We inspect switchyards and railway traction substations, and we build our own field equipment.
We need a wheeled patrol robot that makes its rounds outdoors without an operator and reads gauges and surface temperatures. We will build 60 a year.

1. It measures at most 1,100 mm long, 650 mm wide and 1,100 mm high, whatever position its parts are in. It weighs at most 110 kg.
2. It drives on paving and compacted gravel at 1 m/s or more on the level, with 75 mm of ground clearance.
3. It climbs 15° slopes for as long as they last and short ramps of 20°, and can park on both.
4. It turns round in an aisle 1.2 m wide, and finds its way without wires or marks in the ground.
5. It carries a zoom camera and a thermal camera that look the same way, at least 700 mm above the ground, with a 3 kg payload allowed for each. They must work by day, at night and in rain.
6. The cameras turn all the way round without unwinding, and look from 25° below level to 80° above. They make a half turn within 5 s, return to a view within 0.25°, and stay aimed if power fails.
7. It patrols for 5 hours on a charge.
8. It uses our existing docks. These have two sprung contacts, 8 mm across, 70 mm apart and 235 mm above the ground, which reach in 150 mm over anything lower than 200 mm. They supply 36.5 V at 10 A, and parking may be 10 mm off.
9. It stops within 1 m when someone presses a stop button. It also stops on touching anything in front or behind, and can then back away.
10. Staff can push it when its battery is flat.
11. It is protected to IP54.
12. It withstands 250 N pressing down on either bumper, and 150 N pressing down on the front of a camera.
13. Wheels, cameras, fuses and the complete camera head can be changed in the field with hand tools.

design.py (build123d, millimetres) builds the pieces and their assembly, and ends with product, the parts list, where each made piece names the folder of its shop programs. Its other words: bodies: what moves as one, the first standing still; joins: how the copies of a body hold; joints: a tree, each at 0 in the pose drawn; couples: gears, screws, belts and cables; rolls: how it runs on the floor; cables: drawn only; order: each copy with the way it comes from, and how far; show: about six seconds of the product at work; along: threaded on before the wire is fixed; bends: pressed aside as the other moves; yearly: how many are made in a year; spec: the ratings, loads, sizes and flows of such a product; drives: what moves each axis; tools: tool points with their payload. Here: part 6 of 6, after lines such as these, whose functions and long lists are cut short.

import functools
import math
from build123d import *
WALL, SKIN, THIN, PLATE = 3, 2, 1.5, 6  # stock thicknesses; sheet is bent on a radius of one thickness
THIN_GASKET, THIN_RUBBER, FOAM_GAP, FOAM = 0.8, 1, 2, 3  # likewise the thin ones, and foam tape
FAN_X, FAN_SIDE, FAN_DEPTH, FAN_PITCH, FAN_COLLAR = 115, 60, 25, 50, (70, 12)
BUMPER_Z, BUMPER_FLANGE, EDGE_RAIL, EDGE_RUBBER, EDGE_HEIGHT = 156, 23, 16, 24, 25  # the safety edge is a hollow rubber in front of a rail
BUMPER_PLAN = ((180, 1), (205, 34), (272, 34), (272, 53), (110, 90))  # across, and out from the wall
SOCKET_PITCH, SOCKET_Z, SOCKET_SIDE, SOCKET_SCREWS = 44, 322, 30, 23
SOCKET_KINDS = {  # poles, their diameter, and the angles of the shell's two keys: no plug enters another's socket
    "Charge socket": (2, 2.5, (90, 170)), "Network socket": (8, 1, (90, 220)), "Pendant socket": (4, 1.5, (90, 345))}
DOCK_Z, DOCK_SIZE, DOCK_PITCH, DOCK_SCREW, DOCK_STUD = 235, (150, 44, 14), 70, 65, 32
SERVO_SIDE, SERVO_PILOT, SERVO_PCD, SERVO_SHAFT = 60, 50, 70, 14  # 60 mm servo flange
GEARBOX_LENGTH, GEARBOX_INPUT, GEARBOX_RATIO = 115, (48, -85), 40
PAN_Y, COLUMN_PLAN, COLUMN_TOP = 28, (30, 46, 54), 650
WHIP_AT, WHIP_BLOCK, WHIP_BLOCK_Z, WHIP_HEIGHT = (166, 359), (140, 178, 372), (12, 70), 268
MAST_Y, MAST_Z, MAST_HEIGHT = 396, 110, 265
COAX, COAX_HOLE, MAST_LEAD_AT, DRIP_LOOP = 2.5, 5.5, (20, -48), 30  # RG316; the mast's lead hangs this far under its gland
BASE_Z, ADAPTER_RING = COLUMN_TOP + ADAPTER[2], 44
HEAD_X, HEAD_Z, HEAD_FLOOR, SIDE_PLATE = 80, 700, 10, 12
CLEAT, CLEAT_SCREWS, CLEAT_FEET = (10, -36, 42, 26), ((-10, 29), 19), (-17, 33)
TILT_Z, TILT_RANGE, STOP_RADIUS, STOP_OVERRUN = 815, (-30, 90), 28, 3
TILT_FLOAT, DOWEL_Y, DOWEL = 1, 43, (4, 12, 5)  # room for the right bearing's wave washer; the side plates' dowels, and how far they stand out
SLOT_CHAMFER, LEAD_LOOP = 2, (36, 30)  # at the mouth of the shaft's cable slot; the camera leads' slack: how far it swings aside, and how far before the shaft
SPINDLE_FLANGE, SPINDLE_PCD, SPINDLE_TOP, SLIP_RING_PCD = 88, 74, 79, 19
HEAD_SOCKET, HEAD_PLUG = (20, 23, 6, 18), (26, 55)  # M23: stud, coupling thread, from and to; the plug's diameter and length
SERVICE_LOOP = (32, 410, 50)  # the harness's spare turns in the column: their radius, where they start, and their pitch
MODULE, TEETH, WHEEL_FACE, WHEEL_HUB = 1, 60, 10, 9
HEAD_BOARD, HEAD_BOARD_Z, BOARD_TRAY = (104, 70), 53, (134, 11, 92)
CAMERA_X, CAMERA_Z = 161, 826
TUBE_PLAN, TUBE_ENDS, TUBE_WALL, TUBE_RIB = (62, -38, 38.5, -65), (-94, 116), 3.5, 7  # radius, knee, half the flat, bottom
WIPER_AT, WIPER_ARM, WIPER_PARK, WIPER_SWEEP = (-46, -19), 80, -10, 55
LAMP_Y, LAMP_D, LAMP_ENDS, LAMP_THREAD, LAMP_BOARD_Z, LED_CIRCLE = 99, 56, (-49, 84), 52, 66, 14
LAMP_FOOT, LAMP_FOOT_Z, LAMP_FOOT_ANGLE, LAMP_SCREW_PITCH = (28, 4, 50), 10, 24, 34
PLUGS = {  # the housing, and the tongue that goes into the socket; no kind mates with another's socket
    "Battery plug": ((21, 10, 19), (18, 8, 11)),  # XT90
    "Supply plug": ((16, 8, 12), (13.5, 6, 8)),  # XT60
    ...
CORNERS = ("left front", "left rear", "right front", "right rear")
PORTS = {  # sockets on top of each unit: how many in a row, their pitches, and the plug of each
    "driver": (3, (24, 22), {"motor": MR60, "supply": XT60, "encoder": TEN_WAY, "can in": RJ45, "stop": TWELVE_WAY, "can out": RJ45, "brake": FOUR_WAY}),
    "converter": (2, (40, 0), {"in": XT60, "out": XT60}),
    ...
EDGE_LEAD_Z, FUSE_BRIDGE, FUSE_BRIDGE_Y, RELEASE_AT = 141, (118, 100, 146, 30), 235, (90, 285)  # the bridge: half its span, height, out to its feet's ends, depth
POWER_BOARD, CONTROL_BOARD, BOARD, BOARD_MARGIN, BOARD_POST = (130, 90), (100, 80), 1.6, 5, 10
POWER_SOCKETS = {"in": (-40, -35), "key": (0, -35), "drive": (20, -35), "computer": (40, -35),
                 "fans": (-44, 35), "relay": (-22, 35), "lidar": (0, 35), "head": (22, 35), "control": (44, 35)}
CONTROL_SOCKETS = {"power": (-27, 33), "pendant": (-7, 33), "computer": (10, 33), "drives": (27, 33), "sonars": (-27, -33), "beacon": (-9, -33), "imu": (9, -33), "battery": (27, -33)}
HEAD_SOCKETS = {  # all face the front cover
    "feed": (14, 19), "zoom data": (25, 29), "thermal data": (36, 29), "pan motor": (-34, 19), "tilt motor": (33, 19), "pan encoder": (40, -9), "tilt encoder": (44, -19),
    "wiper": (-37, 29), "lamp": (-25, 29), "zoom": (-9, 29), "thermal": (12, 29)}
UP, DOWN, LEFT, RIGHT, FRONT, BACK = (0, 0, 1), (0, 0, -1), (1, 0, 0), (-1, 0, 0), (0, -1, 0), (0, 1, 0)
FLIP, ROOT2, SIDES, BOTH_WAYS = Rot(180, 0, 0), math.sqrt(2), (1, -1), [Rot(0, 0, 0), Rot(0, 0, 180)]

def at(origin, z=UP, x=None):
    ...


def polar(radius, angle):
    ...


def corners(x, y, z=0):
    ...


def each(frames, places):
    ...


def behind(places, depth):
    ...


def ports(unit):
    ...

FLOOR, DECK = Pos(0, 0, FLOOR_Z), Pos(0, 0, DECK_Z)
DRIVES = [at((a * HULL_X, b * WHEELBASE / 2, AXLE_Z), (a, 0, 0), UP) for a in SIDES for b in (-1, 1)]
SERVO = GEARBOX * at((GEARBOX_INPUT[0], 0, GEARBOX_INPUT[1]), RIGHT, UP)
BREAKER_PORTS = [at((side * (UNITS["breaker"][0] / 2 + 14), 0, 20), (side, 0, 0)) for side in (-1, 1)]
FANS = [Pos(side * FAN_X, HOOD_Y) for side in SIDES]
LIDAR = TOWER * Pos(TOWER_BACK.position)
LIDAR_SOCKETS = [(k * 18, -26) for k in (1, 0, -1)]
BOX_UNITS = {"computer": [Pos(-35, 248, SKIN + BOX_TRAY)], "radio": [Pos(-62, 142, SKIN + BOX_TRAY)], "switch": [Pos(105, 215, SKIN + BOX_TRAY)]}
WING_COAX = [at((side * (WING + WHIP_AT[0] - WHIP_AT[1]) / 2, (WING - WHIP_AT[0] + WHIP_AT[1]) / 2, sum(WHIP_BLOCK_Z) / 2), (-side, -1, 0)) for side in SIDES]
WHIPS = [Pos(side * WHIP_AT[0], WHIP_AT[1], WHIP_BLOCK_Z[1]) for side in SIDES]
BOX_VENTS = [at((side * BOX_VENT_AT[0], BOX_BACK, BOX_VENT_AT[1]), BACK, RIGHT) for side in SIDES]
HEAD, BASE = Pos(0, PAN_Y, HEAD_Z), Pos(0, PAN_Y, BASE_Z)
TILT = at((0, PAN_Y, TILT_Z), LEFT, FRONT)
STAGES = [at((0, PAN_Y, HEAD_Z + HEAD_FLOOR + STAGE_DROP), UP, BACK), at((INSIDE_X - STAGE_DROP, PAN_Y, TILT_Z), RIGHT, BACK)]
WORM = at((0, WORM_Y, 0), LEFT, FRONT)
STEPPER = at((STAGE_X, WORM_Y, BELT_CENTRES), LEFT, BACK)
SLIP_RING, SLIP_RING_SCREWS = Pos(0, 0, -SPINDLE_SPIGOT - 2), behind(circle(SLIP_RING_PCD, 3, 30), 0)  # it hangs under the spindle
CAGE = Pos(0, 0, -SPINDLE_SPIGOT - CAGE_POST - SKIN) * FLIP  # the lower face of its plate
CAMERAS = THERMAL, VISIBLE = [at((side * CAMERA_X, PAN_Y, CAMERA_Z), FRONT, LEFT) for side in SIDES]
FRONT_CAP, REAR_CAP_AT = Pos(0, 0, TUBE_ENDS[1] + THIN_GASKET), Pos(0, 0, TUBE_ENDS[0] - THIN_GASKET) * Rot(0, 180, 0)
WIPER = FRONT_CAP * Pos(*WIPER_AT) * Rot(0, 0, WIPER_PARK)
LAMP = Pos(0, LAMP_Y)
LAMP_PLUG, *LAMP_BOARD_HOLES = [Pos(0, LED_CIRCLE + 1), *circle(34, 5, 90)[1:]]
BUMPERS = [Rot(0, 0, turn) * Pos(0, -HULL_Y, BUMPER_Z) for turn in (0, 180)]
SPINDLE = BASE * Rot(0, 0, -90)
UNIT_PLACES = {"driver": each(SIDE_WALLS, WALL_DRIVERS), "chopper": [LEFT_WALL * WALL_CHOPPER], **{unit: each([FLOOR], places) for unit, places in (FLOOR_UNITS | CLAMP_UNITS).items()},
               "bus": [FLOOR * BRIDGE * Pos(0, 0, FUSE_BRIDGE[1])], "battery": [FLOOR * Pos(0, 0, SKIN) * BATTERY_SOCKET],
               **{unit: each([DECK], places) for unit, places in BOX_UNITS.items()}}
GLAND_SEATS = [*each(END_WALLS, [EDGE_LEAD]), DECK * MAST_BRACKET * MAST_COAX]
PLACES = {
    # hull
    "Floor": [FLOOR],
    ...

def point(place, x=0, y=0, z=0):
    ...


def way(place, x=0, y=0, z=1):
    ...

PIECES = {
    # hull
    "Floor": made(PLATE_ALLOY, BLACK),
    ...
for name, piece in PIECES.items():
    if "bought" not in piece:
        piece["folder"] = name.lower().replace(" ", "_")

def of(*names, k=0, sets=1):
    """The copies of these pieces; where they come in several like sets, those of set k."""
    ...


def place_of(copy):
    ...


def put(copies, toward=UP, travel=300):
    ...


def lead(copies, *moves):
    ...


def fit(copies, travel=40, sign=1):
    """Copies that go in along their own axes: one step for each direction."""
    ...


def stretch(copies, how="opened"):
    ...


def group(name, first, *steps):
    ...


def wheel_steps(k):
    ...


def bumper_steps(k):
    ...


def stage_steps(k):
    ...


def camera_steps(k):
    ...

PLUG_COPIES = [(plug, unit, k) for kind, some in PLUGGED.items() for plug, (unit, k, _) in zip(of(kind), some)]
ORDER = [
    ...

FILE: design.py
    *fit(of("Hatch gasket")), *put(["@hatch"], BACK, 50), *fit(of("Hatch screw")),
    *fit(of("Left guard"), 100), *fit(of("Right guard"), 100), *fit(of("Guard screw"), 100), *fit(of("Breaker gasket"), 100), *fit(of("Breaker cover"), 100), *fit(of("Breaker cover screw"), 100),
    *[step for k in range(4) for step in wheel_steps(k)], *bumper_steps(0), *bumper_steps(1),
    *fit(of("Side gasket")[:1] + of("End gasket")), *fit(of("Side gasket")[1:], sign=-1), *fit(of("Deck seal")),
    *group("deck", of("Deck"), put(of("Tower channel", "Column channel"), DOWN, 60), put(of("Fan collar"), UP, 30),
           group("box", of("Box front"), put(of("Box side"), UP, 160), put(of("Box rear"), BACK, 60)), put(["@box"], UP, 160),
           [step for copy in of("Lid nut") for step in lead([copy], way(place_of(copy), z=2), way(place_of(copy) * FLIP, 0, -30, 0))], fit(of("Box nut")), fit(of("Mast bracket nut"), 10),
           put(of("Fan"), DOWN, 50), fit(of("Fan screw")), fit(of("Filter")), fit(of("Button seal")[:3]),
           put(of("Stop button", "Stop button head"), UP, 260), put(of("Start button", "Key switch"), UP, 60), fit(of("Button nut")[:3], 60),
           group("tower", of("Tower shell"), put(of("Tower foot"), DOWN, 30), put(of("Tower top"), UP, 30), fit(of("Lidar plate nut"), 10),
                 [step for copy in of("Panel nut") for step in lead([copy], (0, 10, 0), (-place_of(copy).position.X, 0, 0), (0, -40, 0))],
                 lead(of("Audio module"), (-30, 0, 0), (0, -80, 0)), lead(of("Surge protector"), (30, 0, 0), (0, -80, 0)), fit(of("Tower side screw")),
                 group("tower panel", of("Tower panel"), fit(["Button seal-4"] + of("Microphone seal")), put(of("Beacon", "Beacon lens"), FRONT, 50), fit(["Button nut-4"]), fit(of("Microphone")), fit(of("Microphone screw"))),
                 fit(of("Panel gasket")), put(["@tower panel"], FRONT, 50), fit(of("Panel screw")), fit(of("Lidar foam")), put(of("Lidar back", "Lidar body", "Lidar hood", "Lidar window", "Lidar display"), UP, 40), fit(of("Lidar plate")), fit(of("Lidar plate screw"))),
           fit(of("Tower gasket")), fit(of("Tower washer")), put(["@tower"], UP, 60), fit(of("Tower bolt")),
           [step for k, side in enumerate(("Left", "Right")) for step in group(f"whip block {k + 1}", of(f"{side} whip block"), fit([f"Aerial socket-{k + 1}"])) + put([f"@whip block {k + 1}"], BACK, 60)],

           fit(of("Whip block screw")), fit(of("Aerial bush", "Weep filter"), 10), fit(["Gland seal-3"]), fit(of("Mast gland")), fit(["Gland nut-3"]),
           fit(of("Mast bracket")), fit(of("Mast bracket screw"), 60), fit(["Aerial socket-3"]), fit(of("Mast nut"), 15),
           put(of("Box fan"), FRONT, 40), fit(of("Cowl gasket")), [step for k in range(2) for step in group(f"cowl {k + 1}", [f"Box cowl-{k + 1}"], put([f"Box filter-{k + 1}"], FRONT, 20)) + put([f"@cowl {k + 1}"], BACK, 40)], fit(of("Cowl screw")),
           put(of("Box tray"), UP, 160), fit(of("Box screw"), 160), put(of("Computer", "Radio", "Network switch"), UP, 160), fit(of("Tray screw"), 160), fit([plug for plug, unit, _ in PLUG_COPIES if unit in BOX_UNITS], 160),
           group("column", of("Column foot"), put(of("Column half")[:1], LEFT, 60), put(of("Column half")[1:], RIGHT, 60), put(of("Column flange"), UP, 30)),
           fit(of("Column gasket")), fit(of("Column washer")), put(["@column"], UP, 160), fit(of("Column bolt")), fit(of("Deck sleeve")), fit(of("Lid gasket")),
           group("lid", of("Box lid"), put(of("Front foam", "Rear foam"), DOWN, 30)), lead(["@lid"], (0, 0, 40), (0, 320, 0)), fit(of("Lid screw"))),
    *put(["@deck"], UP, 100), *fit(of("Deck screw")), *fit(of("Hood spacer")), *group("hood", of("Vent hood"), put(of("Hood baffle"), DOWN, 50)), *put(["@hood"], UP, 450), *fit(of("Hood screw")),
    *[step for k in range(2) for step in put(of("Whip base", "Whip", k=k, sets=2), (0, 0, 1), 11)], *fit(of("Mast antenna"), 12),
    *put(["Adapter O-ring-2"], UP, 30), *put(of("Adapter"), UP, 30), *fit(of("Adapter bolt")), *put(["Adapter O-ring-1"], UP, 30),
    *group("pan base", of("Pan base"), put(of("Spindle"), DOWN, 90), fit(of("Spindle screw")), put(of("Slip ring", "Slip ring rotor"), DOWN, 20), fit(of("Slip ring screw")), fit(of("Cage post")),
           group("head socket", of("Cage plate"), fit(of("Head socket")), fit(of("Head socket nut"))), put(["@head socket"], DOWN, 30), fit(of("Cage screw")), fit(of("Head plug"))),
    *put(["@pan base"], UP, 140), *fit(of("Base bolt"), 90),
    *group("head floor", of("Pan hub"), put(["Pan bearing outer-2", "Pan bearing inner-2"], DOWN, 60), put(["Hub spacer-1", "Shaft spacer-1"], DOWN, 50),
           put(["Pan bearing outer-1", "Pan bearing inner-1"], DOWN, 40), stretch(of("Pan circlip")), put(of("Pan seal"), DOWN, 20),
           put(of("Head floor"), UP, 40), fit(of("Pan hub screw")), fit(of("Plate dowel"))),
    *put(["@head floor"], UP, 90), *lead(["Head key-1"], (0, -4, 0), (0, 0, 40)), *put(["Worm wheel-1"], UP, 40), *put(["Encoder ring-1"], UP, 30), *fit(of("Spindle nut")),
    *fit(of("Reader post", sets=2)), *fit(["Encoder reader-1"]), *fit(of("Reader screw", sets=2)), *stage_steps(0),
    *put(["Cleat-1"], LEFT, 30), *put(["Cleat-2"], RIGHT, 30), *fit(of("Cleat foot screw")),
    *group("tilt drive", of("Left plate"), fit(["Tilt bearing outer-1", "Tilt bearing inner-1"]),
           group("tilt shaft", of("Tilt shaft"), put(["Tilt bearing outer-2", "Tilt bearing inner-2"], RIGHT, 40), put(["Encoder ring-2"], LEFT, 70), fit(["Head key-2"], 20), put(["Worm wheel-2"], LEFT, 70), put(["Shaft spacer-2"], LEFT, 60)),
           put(["@tilt shaft"], RIGHT, 60), fit(of("Reader post", k=1, sets=2), 160), fit(["Encoder reader-2"], 160), fit(of("Reader screw", k=1, sets=2), 160), stage_steps(1)),
    *lead(["@tilt drive"], (DOWEL[2] + 1, 0, 0), (0, 0, 160)),
    *put(of("Wave washer"), RIGHT, 40), *put(of("Right plate"), RIGHT, 50), *fit(of("Side plate screw")), *fit(of("Tilt seal"), 30, -1),
    *group("head board", of("Board tray"), fit(of("Tray standoff"), 20, -1), fit(of("Head board")), fit(of("Head board screw"))), *put(["@head board"], FRONT, 50), *fit(of("Board tray screw")),
    *stretch(of("Cover tape"), "wound"), *put(["Floor cord-1"], FRONT, 30), *put(["Floor cord-2"], BACK, 30),
    *fit(of("Head key")[2:], 20), *camera_steps(0), *camera_steps(1),
    *put(["Head cover-1"], FRONT, 90), *put(of("Seam seal"), BACK, 90), *put(["Head cover-2"], BACK, 90), *fit(of("Head cover screw"))]


def pairs(first, second, how):
    """Each of the first copies joined to its share of the second."""
    return [[a, second[i * len(second) // len(first)], how] for i, a in enumerate(first)]


UNIT_COPIES = {"driver": of("Servo driver"), "converter": of("Converter 24 V", "Converter 12 V"), "contactor": of("Contactor"), "bus": of("Bus block"), "relay": of("Safety relay"),
               "chopper": of("Brake chopper"), "buffer": of("Brake buffer"), "brakes": of("Brake block"), "battery": of("Battery"),
               "charge": of("Charge switch"), "imu": of("Inertial unit"), "computer": of("Computer"), "radio": of("Radio"), "switch": of("Network switch")}
HULL_WALLS = of("Left wall", "Right wall", "Front wall", "Rear wall")
JOINS = [
    # TIG seams of hull, bumpers, tower, column and deck. Those of hull, box and collars are watertight, and leave the box's weep slots open; each weldment is coated whole.
    *pairs(HULL_WALLS + of("Drive plate"), of("Floor"), "weld"), *pairs(of("Drive plate"), HULL_WALLS[:2], "weld"), *[[a, b, "weld"] for a in HULL_WALLS[:2] for b in HULL_WALLS[2:]],
    *pairs(of("Side rail", "End rail"), HULL_WALLS, "weld"), *[[a, b, "weld"] for a in of("Side rail") for b in of("End rail")],
    *pairs(of("Bumper bracket"), of("Bumper plate"), "weld"), *pairs(of("Bumper gusset"), of("Bumper bracket"), "weld"), *pairs(of("Bumper wing"), of("Bumper plate"), "weld"),
    *pairs(of("Tower foot", "Tower top"), of("Tower shell"), "weld"),
    *[[a, b, "weld"] for a in of("Column half") for b in of("Column foot", "Column flange")], [*of("Column half"), "weld"],
    *[[a, b, "weld"] for a in of("Box side") for b in of("Box front", "Box rear")],
    *pairs(of("Tower channel", "Column channel", "Fan collar", "Box side", "Box front", "Box rear"), of("Deck"), "weld"),
    # Clinch nuts: the sheet flows into an undercut of the shank, which is drawn plain
    *[[copy, HULL_WALLS[k], "press"] for copy, k in zip(of("Lip nut"), (0, 0, 0, 0, 1, 1, 1, 1, 2, 2, 3, 3, 0, 1))], *pairs(of("Bumper nut"), HULL_WALLS[2:], "press"),
    *pairs(of("Cover nut"), of("Left wall"), "press"), *pairs(of("Hatch nut"), of("Rear wall"), "press"), *pairs(of("Dock block nut"), of("Service hatch"), "press"), *pairs(of("Box nut"), of("Deck"), "press"),
    *pairs(of("Panel nut", "Lidar plate nut"), of("Tower shell"), "press"), *pairs(of("Lid nut"), of("Box side"), "press"), *pairs(of("Mast bracket nut"), of("Box rear"), "press"),
    *pairs(of("Tray standoff"), of("Board tray"), "press"), *pairs(of("Bracket nut"), of("Bumper bracket"), "press"),
    # Bearings and lip seals. The shafts' seats are k5 and the seals' rubber rims are oversize; both are drawn at their nominal size
    *pairs(of("Wheel bearing outer"), of("Bearing housing"), "press"), *pairs(of("Wheel bearing inner"), of("Axle"), "press"), *pairs(of("Wheel seal"), of("Bearing housing"), "press"),
    *pairs(of("Pan bearing outer", "Pan seal"), of("Pan hub"), "press"), *pairs(of("Pan bearing inner"), of("Spindle"), "press"),
    *pairs(of("Worm bearing outer"), of("Worm bracket"), "press"), *pairs(of("Worm bearing inner"), of("Worm"), "press"),
    ["Tilt bearing outer-1", "Left plate-1", "press"], *pairs(of("Tilt seal"), of("Left plate", "Right plate"), "press"), *pairs(of("Tilt bearing inner"), of("Tilt shaft"), "press"),
    # The tyre's air holds its beads on their seats, and the valve's rubber foot snaps through the rim
    *pairs(of("Tyre"), of("Rim"), "press"), *pairs(of("Valve"), of("Rim"), "press"),
    # slit clamps
    *pairs(of("Tilt arm"), of("Tilt shaft"), "clamp"),
    # caps, pins, filter mats and rubber bushes
    *pairs(of("Hub cap"), of("Cap O-ring"), "press"), *pairs(of("Cap O-ring"), of("Hub"), "press"), *pairs(of("Socket cap"), of(*SOCKET_KINDS), "press"), *pairs(of("Stop pin"), of("Tilt arm"), "press"), *pairs(of("Plate dowel"), of("Head floor"), "press"),
    *pairs(of("Filter"), of("Fan collar"), "press"), *pairs(of("Box filter"), of("Box cowl"), "press"), *pairs(of("Deck sleeve"), of("Deck"), "press"), *pairs(of("Aerial bush"), of("Box rear"), "press"), *pairs(of("Camera bush"), of("Thermal tube", "Visible tube"), "press"), *pairs(of("Lamp bush"), of("Visible tube"), "press"),
    # The plugs hold by their contacts' springs or by a latch
    *[[plug, UNIT_COPIES[unit][k], "press"] for plug, unit, k in PLUG_COPIES],
    # bonded with polyurethane, silicone or rubber glue
    *pairs(of("Edge rail"), of("Bumper plate"), "glue"), ["Window glass-1", "Visible cap-1", "glue"], ["Window holder-1", "Thermal cap-1", "glue"],
    *pairs(of("Floor cord"), of("Head floor"), "glue"),
    ["Encoder ring-2", "Tilt shaft-1", "glue"],  # retaining compound
    # Lenses come fixed in their bought units, by their makers' threads and clips
    ["Zoom lens-1", "Zoom camera-1", "glue"], ["Beacon lens-1", "Beacon-1", "glue"], *pairs(of("LED lens"), of("Lens holder"), "press"),
    # self-adhesive tapes and seals
    *pairs(of("Battery foam"), of("Battery clamp"), "glue"), *pairs(of("Front foam", "Rear foam"), of("Box lid"), "glue"), ["Lidar foam-1", "Tower top-1", "glue"],
    *[[mat, wall, "glue"] for mat, wall in zip(of("Weep filter"), of("Box front", "Box rear", "Box rear"))],
    ["Hood baffle-1", "Vent hood-1", "glue"], *[["Deck seal-1", rail, "glue"] for rail in of("Side rail", "End rail")],
    *pairs(of("Cover tape"), of("Left plate", "Right plate"), "glue"), *pairs(of("Shaft end seal"), of("Thermal tube", "Visible tube"), "glue")]

HEAD_AXES = ("pan", "tilt")
BODIES = {
    "frame": of("Floor"),
    **{f"{corner} wheel": of("Axle", "Wheel bearing inner", "Axle spacer", "Stub key", "Hub key", "Gearbox output", "Hub", "Axle washer", "Axle lock washer", "Axle screw", "Rim", "Valve", "Tyre", "Wheel ring", "Wheel screw", "Cap O-ring", "Hub cap", k=k, sets=4)
       for k, corner in enumerate(CORNERS)},
    **{f"{corner} rotor": of("Wheel motor shaft", "Wheel motor key", "Gearbox input", k=k, sets=4) for k, corner in enumerate(CORNERS)},
    "head": of("Pan hub", "Pan hub screw", "Pan bearing outer", "Hub spacer", "Pan circlip", "Pan seal", "Slip ring rotor", "Head floor", "Cleat", "Cleat foot screw", "Left plate", "Right plate", "Side plate screw",
               "Cover tape", "Floor cord", "Seam seal", "Head cover", "Head cover screw", "Board tray", "Board tray screw", "Tray standoff", "Head board", "Head board screw", "Worm bracket", "Stage screw", "Worm bearing outer", "Motor plate", "End plate",
               "Ear screw", "Stepper", "Stepper screw", "Belt", "Encoder reader", "Reader post", "Reader screw", "Tilt bearing outer", "Tilt seal", "Wave washer", "Plate dowel"),
    **{f"{axis} worm": of("Worm", "Worm bearing inner", "Worm pulley", "Worm pulley screw", k=k, sets=2) for k, axis in enumerate(HEAD_AXES)},
    **{f"{axis} rotor": of("Stepper shaft", "Motor pulley", "Motor pulley screw", k=k, sets=2) for k, axis in enumerate(HEAD_AXES)},
    "cameras": ["Worm wheel-2", "Encoder ring-2", "Shaft spacer-2", *of("Head key")[1:],
                *of("Tilt shaft", "Tilt bearing inner", "Tilt arm", "Stop pin", "Arm screw", "Pinch screw", "Thermal tube", "Visible tube", "Thermal shield", "Visible shield", "Shield screw", "Thermal cap", "Visible cap",
                    "Rear cap", "Cap gasket", "Cap screw", "Sled", "Sled screw", "Sled pillar", "Pillar screw", "Tube floor screw", "Thermal camera", "Zoom camera", "Zoom lens", "Window glass", "Window holder", "Germanium window", "Window cushion", "Window ring", "Wiper motor", "Wiper seal", "Wiper nut",
                    "Shaft end seal", "Camera bush", "Lamp bush", "Lamp foot", "Lamp foot screw", "Lamp body", "Lamp screw", "Lamp board", "Lens holder", "LED lens", "Lens cushion", "Lamp glass", "Lamp seal", "Lamp bezel",
                    "Lamp pad", "Lamp board screw", "Lamp O-ring", "Lamp cap")],
    "wiper": of("Wiper shaft", "Wiper arm", "Wiper spring", "Wiper spine", "Wiper blade", "Leaf screw", "Blade screw", "Wiper screw")}


def hinge(name, on, moves, place, axis, span=None):
    return {"name": name, "type": "hinge", "on": on, "moves": moves, "at": point(place), "axis": list(axis), **({"range": list(span)} if span else {})}


JOINTS = [
    *[hinge(f"{corner} wheel", "frame", f"{corner} wheel", drive, LEFT) for corner, drive in zip(CORNERS, DRIVES)],
    *[hinge(f"{corner} rotor", "frame", f"{corner} rotor", drive * SERVO, UP) for corner, drive in zip(CORNERS, DRIVES)],
    hinge("pan", "frame", "head", HEAD, UP), hinge("tilt", "head", "cameras", TILT, RIGHT, TILT_RANGE), hinge("wiper", "cameras", "wiper", VISIBLE * WIPER, FRONT, (0, WIPER_SWEEP)),
    *[hinge(f"{axis} {part}", "head", f"{axis} {part}", stage * place, BACK) for axis, stage in zip(HEAD_AXES, STAGES) for part, place in (("worm", WORM), ("rotor", STEPPER))]]

COUPLES = [
    *[{"follows": f"{corner} rotor", "drive": f"{corner} wheel", "ratio": GEARBOX_RATIO * (1 if k < 2 else -1), "between": of("Gearbox input", "Gearbox output", k=k, sets=4), "unit": True} for k, corner in enumerate(CORNERS)],
    *[{"follows": f"{axis} worm", "drive": axis, "ratio": TEETH * (1 if k else -1), "between": of("Worm", "Worm wheel", k=k, sets=2)} for k, axis in enumerate(HEAD_AXES)],
    *[{"follows": f"{axis} rotor", "drive": f"{axis} worm", "between": of("Motor pulley", "Worm pulley", k=k, sets=2), "belt": f"Belt-{k + 1}"} for k, axis in enumerate(HEAD_AXES)]]

DRIVEN = [
    *[{"joint": f"{corner} wheel", "by": of("Wheel motor", "Wheel motor shaft", k=k, sets=4), "rated": 23, "peak": 46, "speed": 450, "brake": True} for k, corner in enumerate(CORNERS)],
    # 0.17 N m at speed x 2 x 60 x 0.4; the worm locks itself. The throated wheel's flanks see 190 MPa at 8 N m and 240 at 13 (DIN 3996), of the 425 that bronze bears
    *[{"joint": axis, "by": of("Stepper", "Stepper shaft", k=k, sets=2), "rated": 8, "peak": 13, "speed": speed} for k, (axis, speed) in enumerate(zip(HEAD_AXES, (60, 30)))],
    {"joint": "wiper", "by": of("Wiper motor", "Wiper shaft"), "rated": 0.25, "peak": 0.5, "speed": 120}]

X, Y, Z = range(3)
END = None  # as a leg's coordinate: that of the cable's far end
BEND = 3.4  # a cable's bend radius, in diameters
RED, GREY, ORANGE, GREEN = "red rubber", "grey rubber", "orange rubber", "green rubber"


def cable(d, corners, finish="black rubber", bodies=("frame",)):
    """A cable through these corners, each rounded. The last of the bodies carries the rest of its way."""
    corners = [Vector(*corner) for corner in corners]
    ways = [(b - a).normalized() for a, b in zip(corners, corners[1:])]
    marks = [(corners[0], ways[0])]
    for corner, before, after in zip(corners[1:], ways, ways[1:]):
        setback = BEND * d * math.tan(math.radians(before.get_angle(after)) / 2)
        marks += [(corner - before * setback, before), (corner + after * setback, after)]
    marks.append((corners[-1], ways[-1]))
    return {"d": d, "finish": finish, "through": [[bodies[min(k, len(bodies) - 1)], point(Pos(p)), point(Pos(w))] for k, (p, w) in enumerate(marks)]}


def turns(start, *legs):
    """The corners of a way whose legs each run along one axis to a coordinate."""
    corners = [point(start)]
    for axis, to in zip(legs[::2], legs[1::2]):
        corners.append([to if k == axis else v for k, v in enumerate(corners[-1])])
    return corners


def ended(legs, end):
    return [point(end)[legs[k - 1]] if leg is END else leg for k, leg in enumerate(legs)]


def run(d, start, end, *legs, finish="black rubber", body="frame"):
    return cable(d, [*turns(start, *ended(legs, end)), point(end)], finish, [body])


def plugs(unit, k=0):
    return {name: UNIT_PLACES[unit][k] * place * Pos(0, 0, PLUGS[PORTS[unit][2][name]][0][2]) for name, place in ports(unit).items()}


def sockets(board, places):
    return {name: PLACES[board][0] * Pos(x, y, BOARD + 2) for name, (x, y) in places.items()}


def tails(name, length):
    return behind(PLACES[name], length)


POWER, CONTROL = sockets("Power board", POWER_SOCKETS), sockets("Control board", CONTROL_SOCKETS)
HEAD_IO, CHOPPER, IMU = sockets("Head board", HEAD_SOCKETS), plugs("chopper"), plugs("imu")
PACK, CONTACTOR, BUS, RELAY, CHARGE, BRAKES, COMPUTER, RADIO, SWITCH = (plugs(unit) for unit in ("battery", "contactor", "bus", "relay", "charge", "brakes", "computer", "radio", "switch"))
TO_24, TO_12 = plugs("converter"), plugs("converter", 1)
DRIVERS = [plugs("driver", k) for k in (1, 0, 2, 3)]
BREAKER = each(UNIT_PLACES["breaker"], BREAKER_PORTS)
AUDIO, SURGE = (behind(each(PLACES[name], corners(12, 20)), SKIN + 18) for name in ("Audio module", "Surge protector"))
LIDAR_PLUGS = [LIDAR * Pos(x, y, -14) * FLIP for x, y in LIDAR_SOCKETS]
SONAR_TAILS, SERVICE, DOCK_STUDS = tails("Sonar", 34), {kind: tails(kind, 16)[0] for kind in SOCKET_KINDS}, tails("Dock contact", DOCK_STUD)
FAN_LEADS = [[DECK * fan * at((x, FAN_SIDE / 2, -WALL - FAN_DEPTH / 2), BACK) for x in (-8, 8)] for fan in FANS]
BOX_FAN_LEADS = [[DECK * vent * at((x, FAN_SIDE / 2, -SKIN - FAN_DEPTH / 2), BACK) for x in (-8, 8)] for vent in BOX_VENTS]
EDGES = [bumper * at((0, -BUMPER_PLAN[-1][1], EDGE_LEAD_Z - BUMPER_Z), BACK) for bumper in BUMPERS]
RING_LEADS, SOCKET_PINS, HARNESS = ([place * Pos(x, y) for x, y in ((-3, 3), (3, 3), (-3, -3), (3, -3))]
                                    for place in (SPINDLE * SLIP_RING * Pos(0, 0, -28), *behind([SPINDLE * CAGE], 8), *behind([SPINDLE * CAGE], -HEAD_SOCKET[2] - HEAD_PLUG[1])))


def motor_leads(k):
    """Where the leads of phases, encoder and brake leave a wheel's motor, toward the hull's end."""
    servo = DRIVES[k] * SERVO
    out = math.copysign(1, servo.position.Y)
    spots = {"motor": (SERVO_SIDE / 2 + 6, 11, -60), "encoder": (SERVO_SIDE / 2 + 3, 8, -117), "brake": (0, SERVO_SIDE / 2, -92)}
    return {name: at(Vector(*point(servo, x, 0, z)) + (0, out * y, 0), (0, out, 0)) for name, (x, y, z) in spots.items()}


def whip_lead(k, plug, height):
    side, hole = SIDES[k], DECK * WING_COAX[k]
    inside = point(hole, z=24)
    return cable(COAX, [*turns(plug, Z, height), (*inside[:2], height), inside, point(DECK * WHIPS[k], z=(WHIP_BLOCK_Z[0] - WHIP_BLOCK_Z[1]) / 2), point(DECK * WHIPS[k], z=-10)])


def camera_lead(d, name, k, enters, lies, *inside, pin=0):
    """From the head board to the tilt shaft's slot, along its bore, and on through the camera's housing. Its loop lies away from the worm wheel, and pays out as the cameras look up."""
    start, (y, z) = HEAD_IO[name] * Pos(pin, 0), lies
    aside, ahead = enters - LEAD_LOOP[0], PAN_Y + y - LEAD_LOOP[1]
    loop = [(*corner, TILT_Z + z) for corner in ((aside, PAN_Y - 56), (aside, ahead), (enters, ahead), (enters, PAN_Y + y))]
    return cable(d, [point(start), point(start, z=11.5), *loop, *[point(CAMERAS[k], *p) for p in inside]], GREY, ["head"] * 7 + ["cameras"])


def column_lead(d, start, k, *legs, finish="black rubber"):
    """One of the harness's leads: from under the column to the head's plug, through two spare turns that let the plug be drawn out of the column's top."""
    (x, y, _), (radius, low, rise) = point(HARNESS[k]), SERVICE_LOOP
    angle, radii = math.degrees(math.atan2(y - PAN_Y, x)), [radius - 10, *[radius] * 5, radius - 10]
    coil = [point(Pos(0, PAN_Y, low + n * rise / 4), *polar(r, angle + 90 * n)) for n, r in enumerate(radii, 1)]
    return cable(d, [*turns(start, *ended(legs, HARNESS[k])), (x, y, low), *coil, (x, y, low + 2 * rise), point(HARNESS[k])], finish)


def over_tray(d, name, crosses, finish, *behind_tray):
    """A lead that rises behind the board's tray, passes over its top edge, and is plugged in from the front."""
    front = point(HEAD_IO[name], z=11.5)
    return cable(d, [*behind_tray, (crosses[0], BEHIND_TRAY, OVER_TRAY), (crosses[1], front[Y], OVER_TRAY), front, point(HEAD_IO[name])], finish, ["head"])


def lanyard(socket):
    return cable(1.5, [point(socket, *p) for p in ((0, -3, 18.5), (0, -24, 18.5), (SOCKET_SCREWS / 2, -27, 6), (SOCKET_SCREWS / 2, -14, 4))], "stainless steel")


IN_SHAFT, MOTORS, OVER_SPINDLE = TILT_Z - CAMERA_Z, [motor_leads(k) for k in range(4)], BASE_Z + SPINDLE_TOP + 7
BEHIND_TRAY, OVER_TRAY, MAST_ENTRY = PAN_Y + CLEAT[1] + 4, HEAD_Z + BOARD_TRAY[2] + 9, point(GLAND_SEATS[2])
# Rails
#   32 V, 40 A (80 A peak): battery, two-pole breaker (50 A), contactor (100 A), fuse block, on 6 mm2 silicone wire; from there 20 A and 2.5 mm2 to each servo driver.
#     The chopper, on the block's 10 A way, takes what the motors give back when the pack is full or cut off. Stuck on, it draws 17 A: its thermostat has the safety relay
#     drop the contactor, and behind that stand the way's fuse and the resistor's thermal fuse.
#   Charging, 36.5 V 10 A: dock contacts or the charge socket, charge switch, the battery's charge port. The ideal diodes keep both inlets dead when they are free.
#   24 V, 15 A, of which 8.5 are drawn: the contactor's line tap, the fuse block's 15 A way, converter, power board (15 A), and from it fused branches to control board and fans (1 A each),
#     lidar and head (2 A each), safety relay and the 12 V converter (3 A each), and the head's drive rail (4 A).
#   The safety relay's branch draws 1.8 A: the relay itself, the contactor's coil, the four brakes (1.2 A, over the brake block) and the buffer's charge (0.3 A).
#   The head's drive rail draws 2.3 A (31 W at the steppers' shafts, 20 W in their coils, the wiper), and passes a contact of the safety relay.
#   12 V, 10 A: converter, computer, and through its fused outlets radio and switch; the audio module is fed over its network cable.
#   In the head: its plug and the slip ring pass both 24 V rails with their returns, and two network lines. The drive rail has three ways of the ring each way (6 A),
#     and feeds only the steppers and the wiper; from the other rail (0.7 A) the head board makes 12 V (3 A) for cameras and lamp, and 5 V for the encoders.
# Drives and inputs
#   Wheel motor: its servo driver, orange cable. Wheel encoder: the same driver, green cable. The drivers and the safety relay's status share one CAN line from the control board.
#   Wheel brake: the brake block, black cable. There each coil lies in series with the safety relay's output and with the brake output of its own driver, which closes only while
#     that driver holds torque. So a trip, a dead bus or a silent CAN line applies the brake, and the controller parks on all four at each halt: 52 N m a wheel, of 32 asked on 25 degrees.
#   Pan and tilt steppers, their encoders, wiper and lamp: head board. Each camera and the lidar: a port of the network switch.
#   The key switch closes the power board's relay, and so feeds all else. Sonars, inertial unit, beacon, pendant and the battery's data: control board.
#   Hull and rear box each have one fan that blows in and one that blows out, through filter mats; the box stays within 15 K of the air outside, in the sun too.
# Stops: stop button, edges, the chopper's thermostat and the inertial unit's slope switch are normally closed loops into the safety relay, which has a twelve-way cable to each driver.
#     To the driver: enable, fast, steep ramp, forward free, reverse free, and their return. From it: ready and its return, and the encoder's two tracks as pairs.
#   Speed: each driver holds both directions to a creep of 0.1 m/s, and its fast input lifts only the forward limit. The relay gives that input while the lidar's field output
#     reports 1 m clear ahead and the slope is under 5 degrees; from 1.2 m/s the robot stops in 0.5 m. Until a second scanner watches what lies lower, it is set never to give it. It reads each wheel's speed and direction from the encoder's tracks,
#     and stops the robot as the button does if one reverses faster than creep, runs fast without leave, or if a driver isn't ready.
#     The controller asks for creep from 1 m before each ramp marked on the map, and above 5 degrees for 6 N m from each upper wheel.
#   Stop button: the head's drive rail drops at once, and the wheels ramp down. The relay drops contactor and brakes as soon as they stand, or fail to follow the ramp.
#     The start button resets it.
#   Safety edge: it stops the wheels at 2 m/s2 and bars only the way toward it, so the robot can back off; a broken loop acts as a pressed edge.
#     From creep that takes 3 mm to switch, 5 in the 50 ms of relay and driver, and 2.5 to brake: 10.5 of the 17 that the rubber gives.
#   Release switch, on the service hatch: it opens the stop loop and feeds the brakes from the buffer through the block's diodes, past relay and drivers,
#     for half an hour even with a flat pack or a blown fuse, so the robot can be pushed.
# A pair or bundle of wires is drawn as one round cable. Its ties, the loops that let deck and hatch come off, the boards' plugs,
# and the ring lugs on the studs of dock and breaker are left out
CABLES = [
    # 32 V
    run(8, PACK["out"], BREAKER[0], Y, -165, Z, 345, X, END, Z, END, finish=RED),
    run(8, BREAKER[1], CONTACTOR["in"], Y, 100, X, END, Z, 220, Y, END, finish=RED),
    run(8, CONTACTOR["out"], BUS["in"], Z, 210, Y, 130, X, 45, Z, 285, X, END, Y, END, finish=RED),
    run(6, CONTACTOR["line"], BUS["line in"], Z, 205, X, -35, Z, 270, X, END, Y, END, finish=RED),
    run(6, BUS["left front"], DRIVERS[0]["supply"], Z, 270, X, 175, Z, END, Y, -250, X, 105, Y, END, finish=RED),
    run(6, BUS["left rear"], DRIVERS[1]["supply"], Z, 270, Y, END, Z, END, finish=RED),
    run(6, BUS["right front"], DRIVERS[2]["supply"], Z, 270, X, -175, Z, END, Y, -250, X, -105, Y, END, finish=RED),
    run(6, BUS["right rear"], DRIVERS[3]["supply"], Z, 270, Y, END, Z, END, finish=RED),
    run(5, BUS["chopper"], CHOPPER["in"], Z, 280, X, 170, Z, 325, Y, END, X, 105, Z, END, finish=RED),
    run(5, BUS["line out"], TO_24["in"], Z, 265, Y, 120, Z, 190, X, 140, Y, END, X, END, finish=RED),
    run(4, DOCK_STUDS[0], CHARGE["dock plus"], Y, 330, Z, 185, Y, END, X, END, finish=RED),
    run(4, DOCK_STUDS[1], CHARGE["dock minus"], Y, 330, Z, 155, Y, 145, X, END, Y, END),
    run(5, SERVICE["Charge socket"], CHARGE["socket"], X, -150, Y, END, X, END, finish=RED),
    run(5, CHARGE["out"], PACK["charge"], Z, 185, X, 130, Y, -140, Z, END, X, END, finish=RED),
    # wheel motors, encoders and brakes
    run(6, MOTORS[0]["motor"], DRIVERS[0]["motor"], Y, END, Z, END, finish=ORANGE),
    run(5, MOTORS[0]["encoder"], DRIVERS[0]["encoder"], Y, END, X, 65, Z, 280, X, 115, Z, END, finish=GREEN),
    run(3, MOTORS[0]["brake"], BRAKES["left front"], Y, -230, Z, 200, X, 145, Y, END, Z, 170, X, END),
    run(3, DRIVERS[0]["brake"], BRAKES["left front driver"], X, 115, Y, -255, Z, 205, X, 140, Y, END, X, END),
    run(6, MOTORS[1]["motor"], DRIVERS[1]["motor"], Y, 225, Z, END, Y, END, finish=ORANGE),
    run(5, MOTORS[1]["encoder"], DRIVERS[1]["encoder"], Y, END, Z, END, finish=GREEN),
    run(3, MOTORS[1]["brake"], BRAKES["left rear"], Y, 230, X, 165, Y, END, Z, 155, X, END),
    run(3, DRIVERS[1]["brake"], BRAKES["left rear driver"], X, 125, Y, 240, Z, 200, Y, 155, Z, 170, Y, END, X, END),
    run(6, MOTORS[2]["motor"], DRIVERS[2]["motor"], Y, END, Z, END, finish=ORANGE),
    run(5, MOTORS[2]["encoder"], DRIVERS[2]["encoder"], Y, -220, Z, 270, Y, END, Z, END, finish=GREEN),
    run(3, MOTORS[2]["brake"], BRAKES["right front"], Y, -230, Z, 195, X, -130, Y, END, X, END),
    run(3, DRIVERS[2]["brake"], BRAKES["right front driver"], X, -105, Z, 210, X, -140, Y, END, X, END),
    run(6, MOTORS[3]["motor"], DRIVERS[3]["motor"], Y, END, Z, END, finish=ORANGE),
    run(5, MOTORS[3]["encoder"], DRIVERS[3]["encoder"], Y, END, X, -65, Z, END, finish=GREEN),
    run(3, MOTORS[3]["brake"], BRAKES["right rear"], Y, 230, X, -5, Y, END, Z, 155, X, END),
    run(3, DRIVERS[3]["brake"], BRAKES["right rear driver"], X, -115, Y, 345, Z, 150, X, END, Y, END),
    run(4, BRAKES["in"], RELAY["brakes"], Z, 225, X, 130, Y, -100, X, -30, Y, END, X, END),
    run(4, BRAKES["buffer"], plugs("buffer")["feed"], Z, 210, X, 130, Y, END, X, END),
    run(4, BRAKES["release"], tails("Release switch", 40)[0], Z, 160, X, 35, Y, 255, X, END, Z, END),
    # 24 V and 12 V
    run(5, TO_24["out"], POWER["in"], Z, 170, Y, -250, X, -175, Z, 105, Y, END, Z, 148, X, END),
    run(4, POWER["control"], CONTROL["power"], Z, 165, Y, 300, X, END, Y, END),
    run(4, POWER["relay"], RELAY["supply"], Z, 150, Y, 255, X, -130, Y, 220, Z, 215, Y, -135, X, END, Y, END),
    run(4, POWER["drive"], RELAY["drive supply"], Z, 180, Y, 210, X, -135, Z, 235, Y, END, Z, 205, X, END),
    run(4, POWER["lidar"], SURGE[1], Z, 150, X, -175, Z, 350, Y, END, X, 5, Z, END),
    run(4, SURGE[0], LIDAR_PLUGS[0], X, -30, Y, END, X, END),
    run(3, POWER["fans"], FAN_LEADS[1][0], Z, 140, X, -145, Y, 250, Z, 225, Y, -50, Z, END, X, END),
    run(3, FAN_LEADS[1][1], FAN_LEADS[0][0], Y, -85, X, END),
    run(3, FAN_LEADS[0][1], BOX_FAN_LEADS[0][0], Y, -85, X, 180, Z, 330, Y, 145, X, 55, Z, 515, Y, END, X, END),
    run(3, BOX_FAN_LEADS[0][1], BOX_FAN_LEADS[1][0], Z, 495, X, END),
    run(3, POWER["key"], tails("Key switch", 40)[0], Z, 180, Y, 215, X, -135, Z, 310, X, -175, Y, -240, X, END, Y, END),
    run(4, POWER["computer"], TO_12["in"], Z, 190, Y, 125, X, -130, Y, END, X, END),
    run(5, TO_12["out"], COMPUTER["supply"], Z, 335, Y, 140, X, 50, Z, 470, Y, END, X, END),
    run(3, COMPUTER["radio"], RADIO["supply"], Z, 460, Y, 165, X, END, Y, END),
    run(3, COMPUTER["switch"], SWITCH["supply"], Z, 465, Y, 275, X, END, Y, END),
    # stop circuit
    run(4, RELAY["stop"], tails("Stop button", 47)[0], Z, 285, Y, END, X, END, finish=ORANGE),
    run(3, RELAY["start"], tails("Start button", 32)[0], Z, 215, X, END, Z, 250, Y, END, finish=ORANGE),
    run(3, RELAY["coil"], CONTACTOR["coil"], Z, 220, Y, -135, X, -130, Y, END, X, -105, Z, 180, X, END, finish=ORANGE),
    run(4, EDGES[0], RELAY["front edge"], Y, -325, X, -40, Z, 210, Y, END, X, END, finish=ORANGE),
    run(4, EDGES[1], RELAY["rear edge"], Y, 305, X, -130, Z, 230, Y, -125, X, -45, Y, END, X, END, finish=ORANGE),
    run(3, LIDAR_PLUGS[1], RELAY["lidar"], Z, 520, Y, -295, Z, 335, X, 35, Y, END, X, END, finish=ORANGE),
    run(3, CHOPPER["thermostat"], RELAY["chopper"], X, 105, Y, END, X, END, finish=ORANGE),
    run(3, IMU["slope"], RELAY["slope"], X, -165, Z, 200, Y, END, X, END, finish=ORANGE),
    run(4, RELAY["left front"], DRIVERS[0]["stop"], Z, 230, X, 45, Y, END, Z, END, finish=ORANGE),
    run(4, RELAY["left rear"], DRIVERS[1]["stop"], Z, 295, Y, -130, X, 130, Z, END, Y, 255, X, 100, Y, END, finish=ORANGE),
    run(4, RELAY["right front"], DRIVERS[2]["stop"], Z, 230, Y, END, Z, END, finish=ORANGE),
    run(4, RELAY["right rear"], DRIVERS[3]["stop"], Z, 235, Y, -140, X, -130, Y, 260, X, -100, Z, END, Y, END, finish=ORANGE),
    # CAN, sensors and network
    run(4, CONTROL["drives"], DRIVERS[1]["can in"], Z, 140, Y, END, Z, END, finish=GREY),
    run(4, DRIVERS[1]["can out"], DRIVERS[3]["can in"], X, 110, Z, 160, X, -110, Z, END, finish=GREY),
    run(4, DRIVERS[3]["can out"], DRIVERS[2]["can in"], X, -110, Y, 150, X, -175, Y, -150, X, -105, Y, END, finish=GREY),
    run(4, DRIVERS[2]["can out"], DRIVERS[0]["can in"], X, -110, Z, 140, X, 110, Z, END, finish=GREY),
    run(4, DRIVERS[0]["can out"], RELAY["can"], X, END, Z, 230, Y, END, finish=GREY),
    run(3, CONTROL["sonars"], SONAR_TAILS[2] * Pos(4, 0), Z, 145, X, 20, Z, 180, Y, 165, X, 135, Y, -175, Z, END, X, END, finish=GREY),
    run(3, SONAR_TAILS[2] * Pos(-4, 0), SONAR_TAILS[1] * Pos(-4, 0), Y, -310, X, END, finish=GREY),
    run(3, SONAR_TAILS[1] * Pos(4, 0), SONAR_TAILS[0], Y, -310, Z, 285, X, END, Z, END, finish=GREY),
    run(3, CONTROL["beacon"], tails("Beacon", 36)[0], Z, 140, X, 160, Z, 100, Y, -335, Z, 360, X, END, Y, -300, Z, END, finish=GREY),
    run(3, CONTROL["imu"], IMU["data"], Z, 140, Y, 220, Z, 115, Y, 135, X, -175, Y, END, Z, END, finish=GREY),
    run(3, CONTROL["battery"], PACK["data"], Z, 140, Y, 240, Z, 100, Y, 135, X, 130, Z, 180, Y, -130, X, END, Z, END, finish=GREY),
    run(4, CONTROL["pendant"], SERVICE["Pendant socket"], Z, 145, Y, 255, X, -140, Z, 220, Y, END, Z, END, finish=GREY),
    run(4, CONTROL["computer"], COMPUTER["control"], Z, 170, Y, 290, X, 30, Y, 260, Z, 335, X, 75, Y, 180, X, 45, Y, 150, Z, 465, X, END, Y, END, finish=GREY),
    run(4, SWITCH["computer"], COMPUTER["network"], Z, 470, Y, 280, X, END, Y, END, finish=GREEN),
    run(4, SWITCH["radio"], RADIO["network"], Z, 440, X, END, Y, END, finish=GREEN),
    run(4, SWITCH["lidar"], SURGE[3], Z, 440, Y, 135, X, 45, Z, 335, Y, -325, X, 10, Y, -295, Z, END, Y, END, finish=GREEN),
    run(4, SURGE[2], LIDAR_PLUGS[2], X, END, Y, END, finish=GREEN),
    run(4, SWITCH["audio"], AUDIO[1], Z, 450, X, 40, Y, 130, Z, 335, Y, END, X, 10, Z, END, finish=GREEN),
    run(3, AUDIO[3], tails("Microphone", 8)[0], X, 25, Z, END, X, END, finish=GREY),
    run(4, SWITCH["service"], SERVICE["Network socket"], Z, 450, Y, 130, X, 50, Z, END, Y, 100, X, -130, Y, END, finish=GREEN),
    # up the column to the head's plug, and from its socket to the slip ring
    column_lead(3, POWER["head"], 0, Z, 180, X, END, Y, 95, Z, 335, Y, END),
    column_lead(3, RELAY["head"], 1, Z, 335, X, 35, Y, END, Z, 360, X, END, finish=ORANGE),
    column_lead(4, SWITCH["zoom"], 2, Z, 440, X, 30, Y, 130, Z, 335, X, END, Y, END, finish=GREEN),
    column_lead(4, SWITCH["thermal"], 3, Z, 445, X, 35, Y, 130, Z, 335, Y, END, X, END, finish=GREEN),
    *[run(3, pin, ring_lead, finish=GREY) for pin, ring_lead in zip(SOCKET_PINS, RING_LEADS)],
    # aerials, and the cords of the socket caps
    whip_lead(0, RADIO["left whip"], 496), whip_lead(1, RADIO["right whip"], 490),
    run(COAX, RADIO["mast"], DECK * Pos(0, MAST_Y, MAST_Z - 10), Z, 502, Y, 327, X, MAST_ENTRY[X], Z, MAST_ENTRY[Z], Y, END, Z, MAST_ENTRY[Z] - DRIP_LOOP, X, END),
    *[lanyard(socket) for socket in PLACES["Socket cap"]],
    # in the head: the rotor's sleeved leads rise through the spindle and are tied to the board's tray; they turn the rotor, as its maker intends
    *[over_tray(d, name, crosses, GREY, point(BASE * SLIP_RING, x / 2, root, 8), point(BASE, x, y, 30), (x, PAN_Y + y, OVER_SPINDLE), (1.5 * x, BEHIND_TRAY, OVER_SPINDLE))
      for d, name, crosses, root, x, y in ((3, "feed", (15, 18), -1, -3, 3), (2.5, "zoom data", (20, 23), 1.5, 0, 4), (2.5, "thermal data", (24, 30), -1, 3, 3))],
    over_tray(3, "pan motor", (-48, -54), ORANGE, (-30, 10, 771), (-30, BEHIND_TRAY, 771)),
    over_tray(3, "tilt motor", (29, 43), ORANGE, (23, 10, 777), (23, BEHIND_TRAY, 777)),
    over_tray(2, "pan encoder", (34, 47), GREEN, (29, 11, 735), (29, BEHIND_TRAY, 735)),
    cable(2, [(41, 55.5, 826), (29, 55.5, 826), (29, 55.5, 841), (29, -10, 841), (52, -31, 803), point(HEAD_IO["tilt encoder"], z=11.5), point(HEAD_IO["tilt encoder"])], GREEN, ["head"]),
    camera_lead(3, "thermal", 0, 5, (0, 0), (0, IN_SHAFT, 0), (0, IN_SHAFT, 15)),
    camera_lead(3, "zoom", 1, -1, (0, -3.3), (25, IN_SHAFT - 3.3, 0)),
    camera_lead(3, "lamp", 1, -5, (0, 3.3), (40, IN_SHAFT + 3.3, 0), (40, 41, LAMP_FOOT_Z), (0, 41, LAMP_FOOT_Z), point(LAMP * LAMP_PLUG, z=LAMP_FOOT_Z), point(LAMP * LAMP_PLUG, z=LAMP_BOARD_Z - 1)),

    *[camera_lead(1.6, "wiper", 1, -11 - core, (3.3, core), (44, IN_SHAFT + core, -3.3), (44, IN_SHAFT + core, -22), (WIPER_AT[0], WIPER_AT[1] + core, -22),
                  (WIPER_AT[0], WIPER_AT[1] + core, TUBE_ENDS[1] + THIN_GASKET - 46), pin=-core) for core in SIDES]]

product = {
    "name": "Wheeled inspection patrol robot", "yearly": 60, "pieces": PIECES, "bodies": BODIES, "joins": JOINS, "joints": JOINTS, "couples": COUPLES, "drives": DRIVEN, "cables": CABLES, "order": ORDER,
    "bends": [["Wiper blade-1", face] for face in ("Window glass-1", "Visible cap-1")],
    "rolls": {"along": list(FRONT), "wheels": [[f"{corner} wheel", f"Tyre-{k + 1}"] for k, corner in enumerate(CORNERS)]},
    "tools": [{"on": tube, "at": point(camera), "payload_kg": 3} for tube, camera in zip(of("Thermal tube", "Visible tube"), CAMERAS)],
    "show": [{"move": {"roll": 700}, "seconds": 2}, {"move": {"pan": -80, "tilt": 45}, "seconds": 1.5}, {"move": {"wiper": WIPER_SWEEP}, "light": True, "seconds": 0.5},
             {"move": {"wiper": 0, "pan": 60, "tilt": -20}, "seconds": 2}, {"move": {"pan": 0, "tilt": 0, "roll": 1100}, "seconds": 1.5}],
    "spec": {"grams": 90000, "volts": 32, "run_hours": 5, "ip": 54,
             "loads": [*[{"on": plate, "newtons": 250, "way": list(DOWN), "at": point(bumper, y=-BUMPER_PLAN[2][1])} for plate, bumper in zip(of("Bumper plate"), BUMPERS)],
                       {"on": "Thermal cap-1", "newtons": 150, "way": list(DOWN), "at": point(THERMAL * FRONT_CAP)}]}}
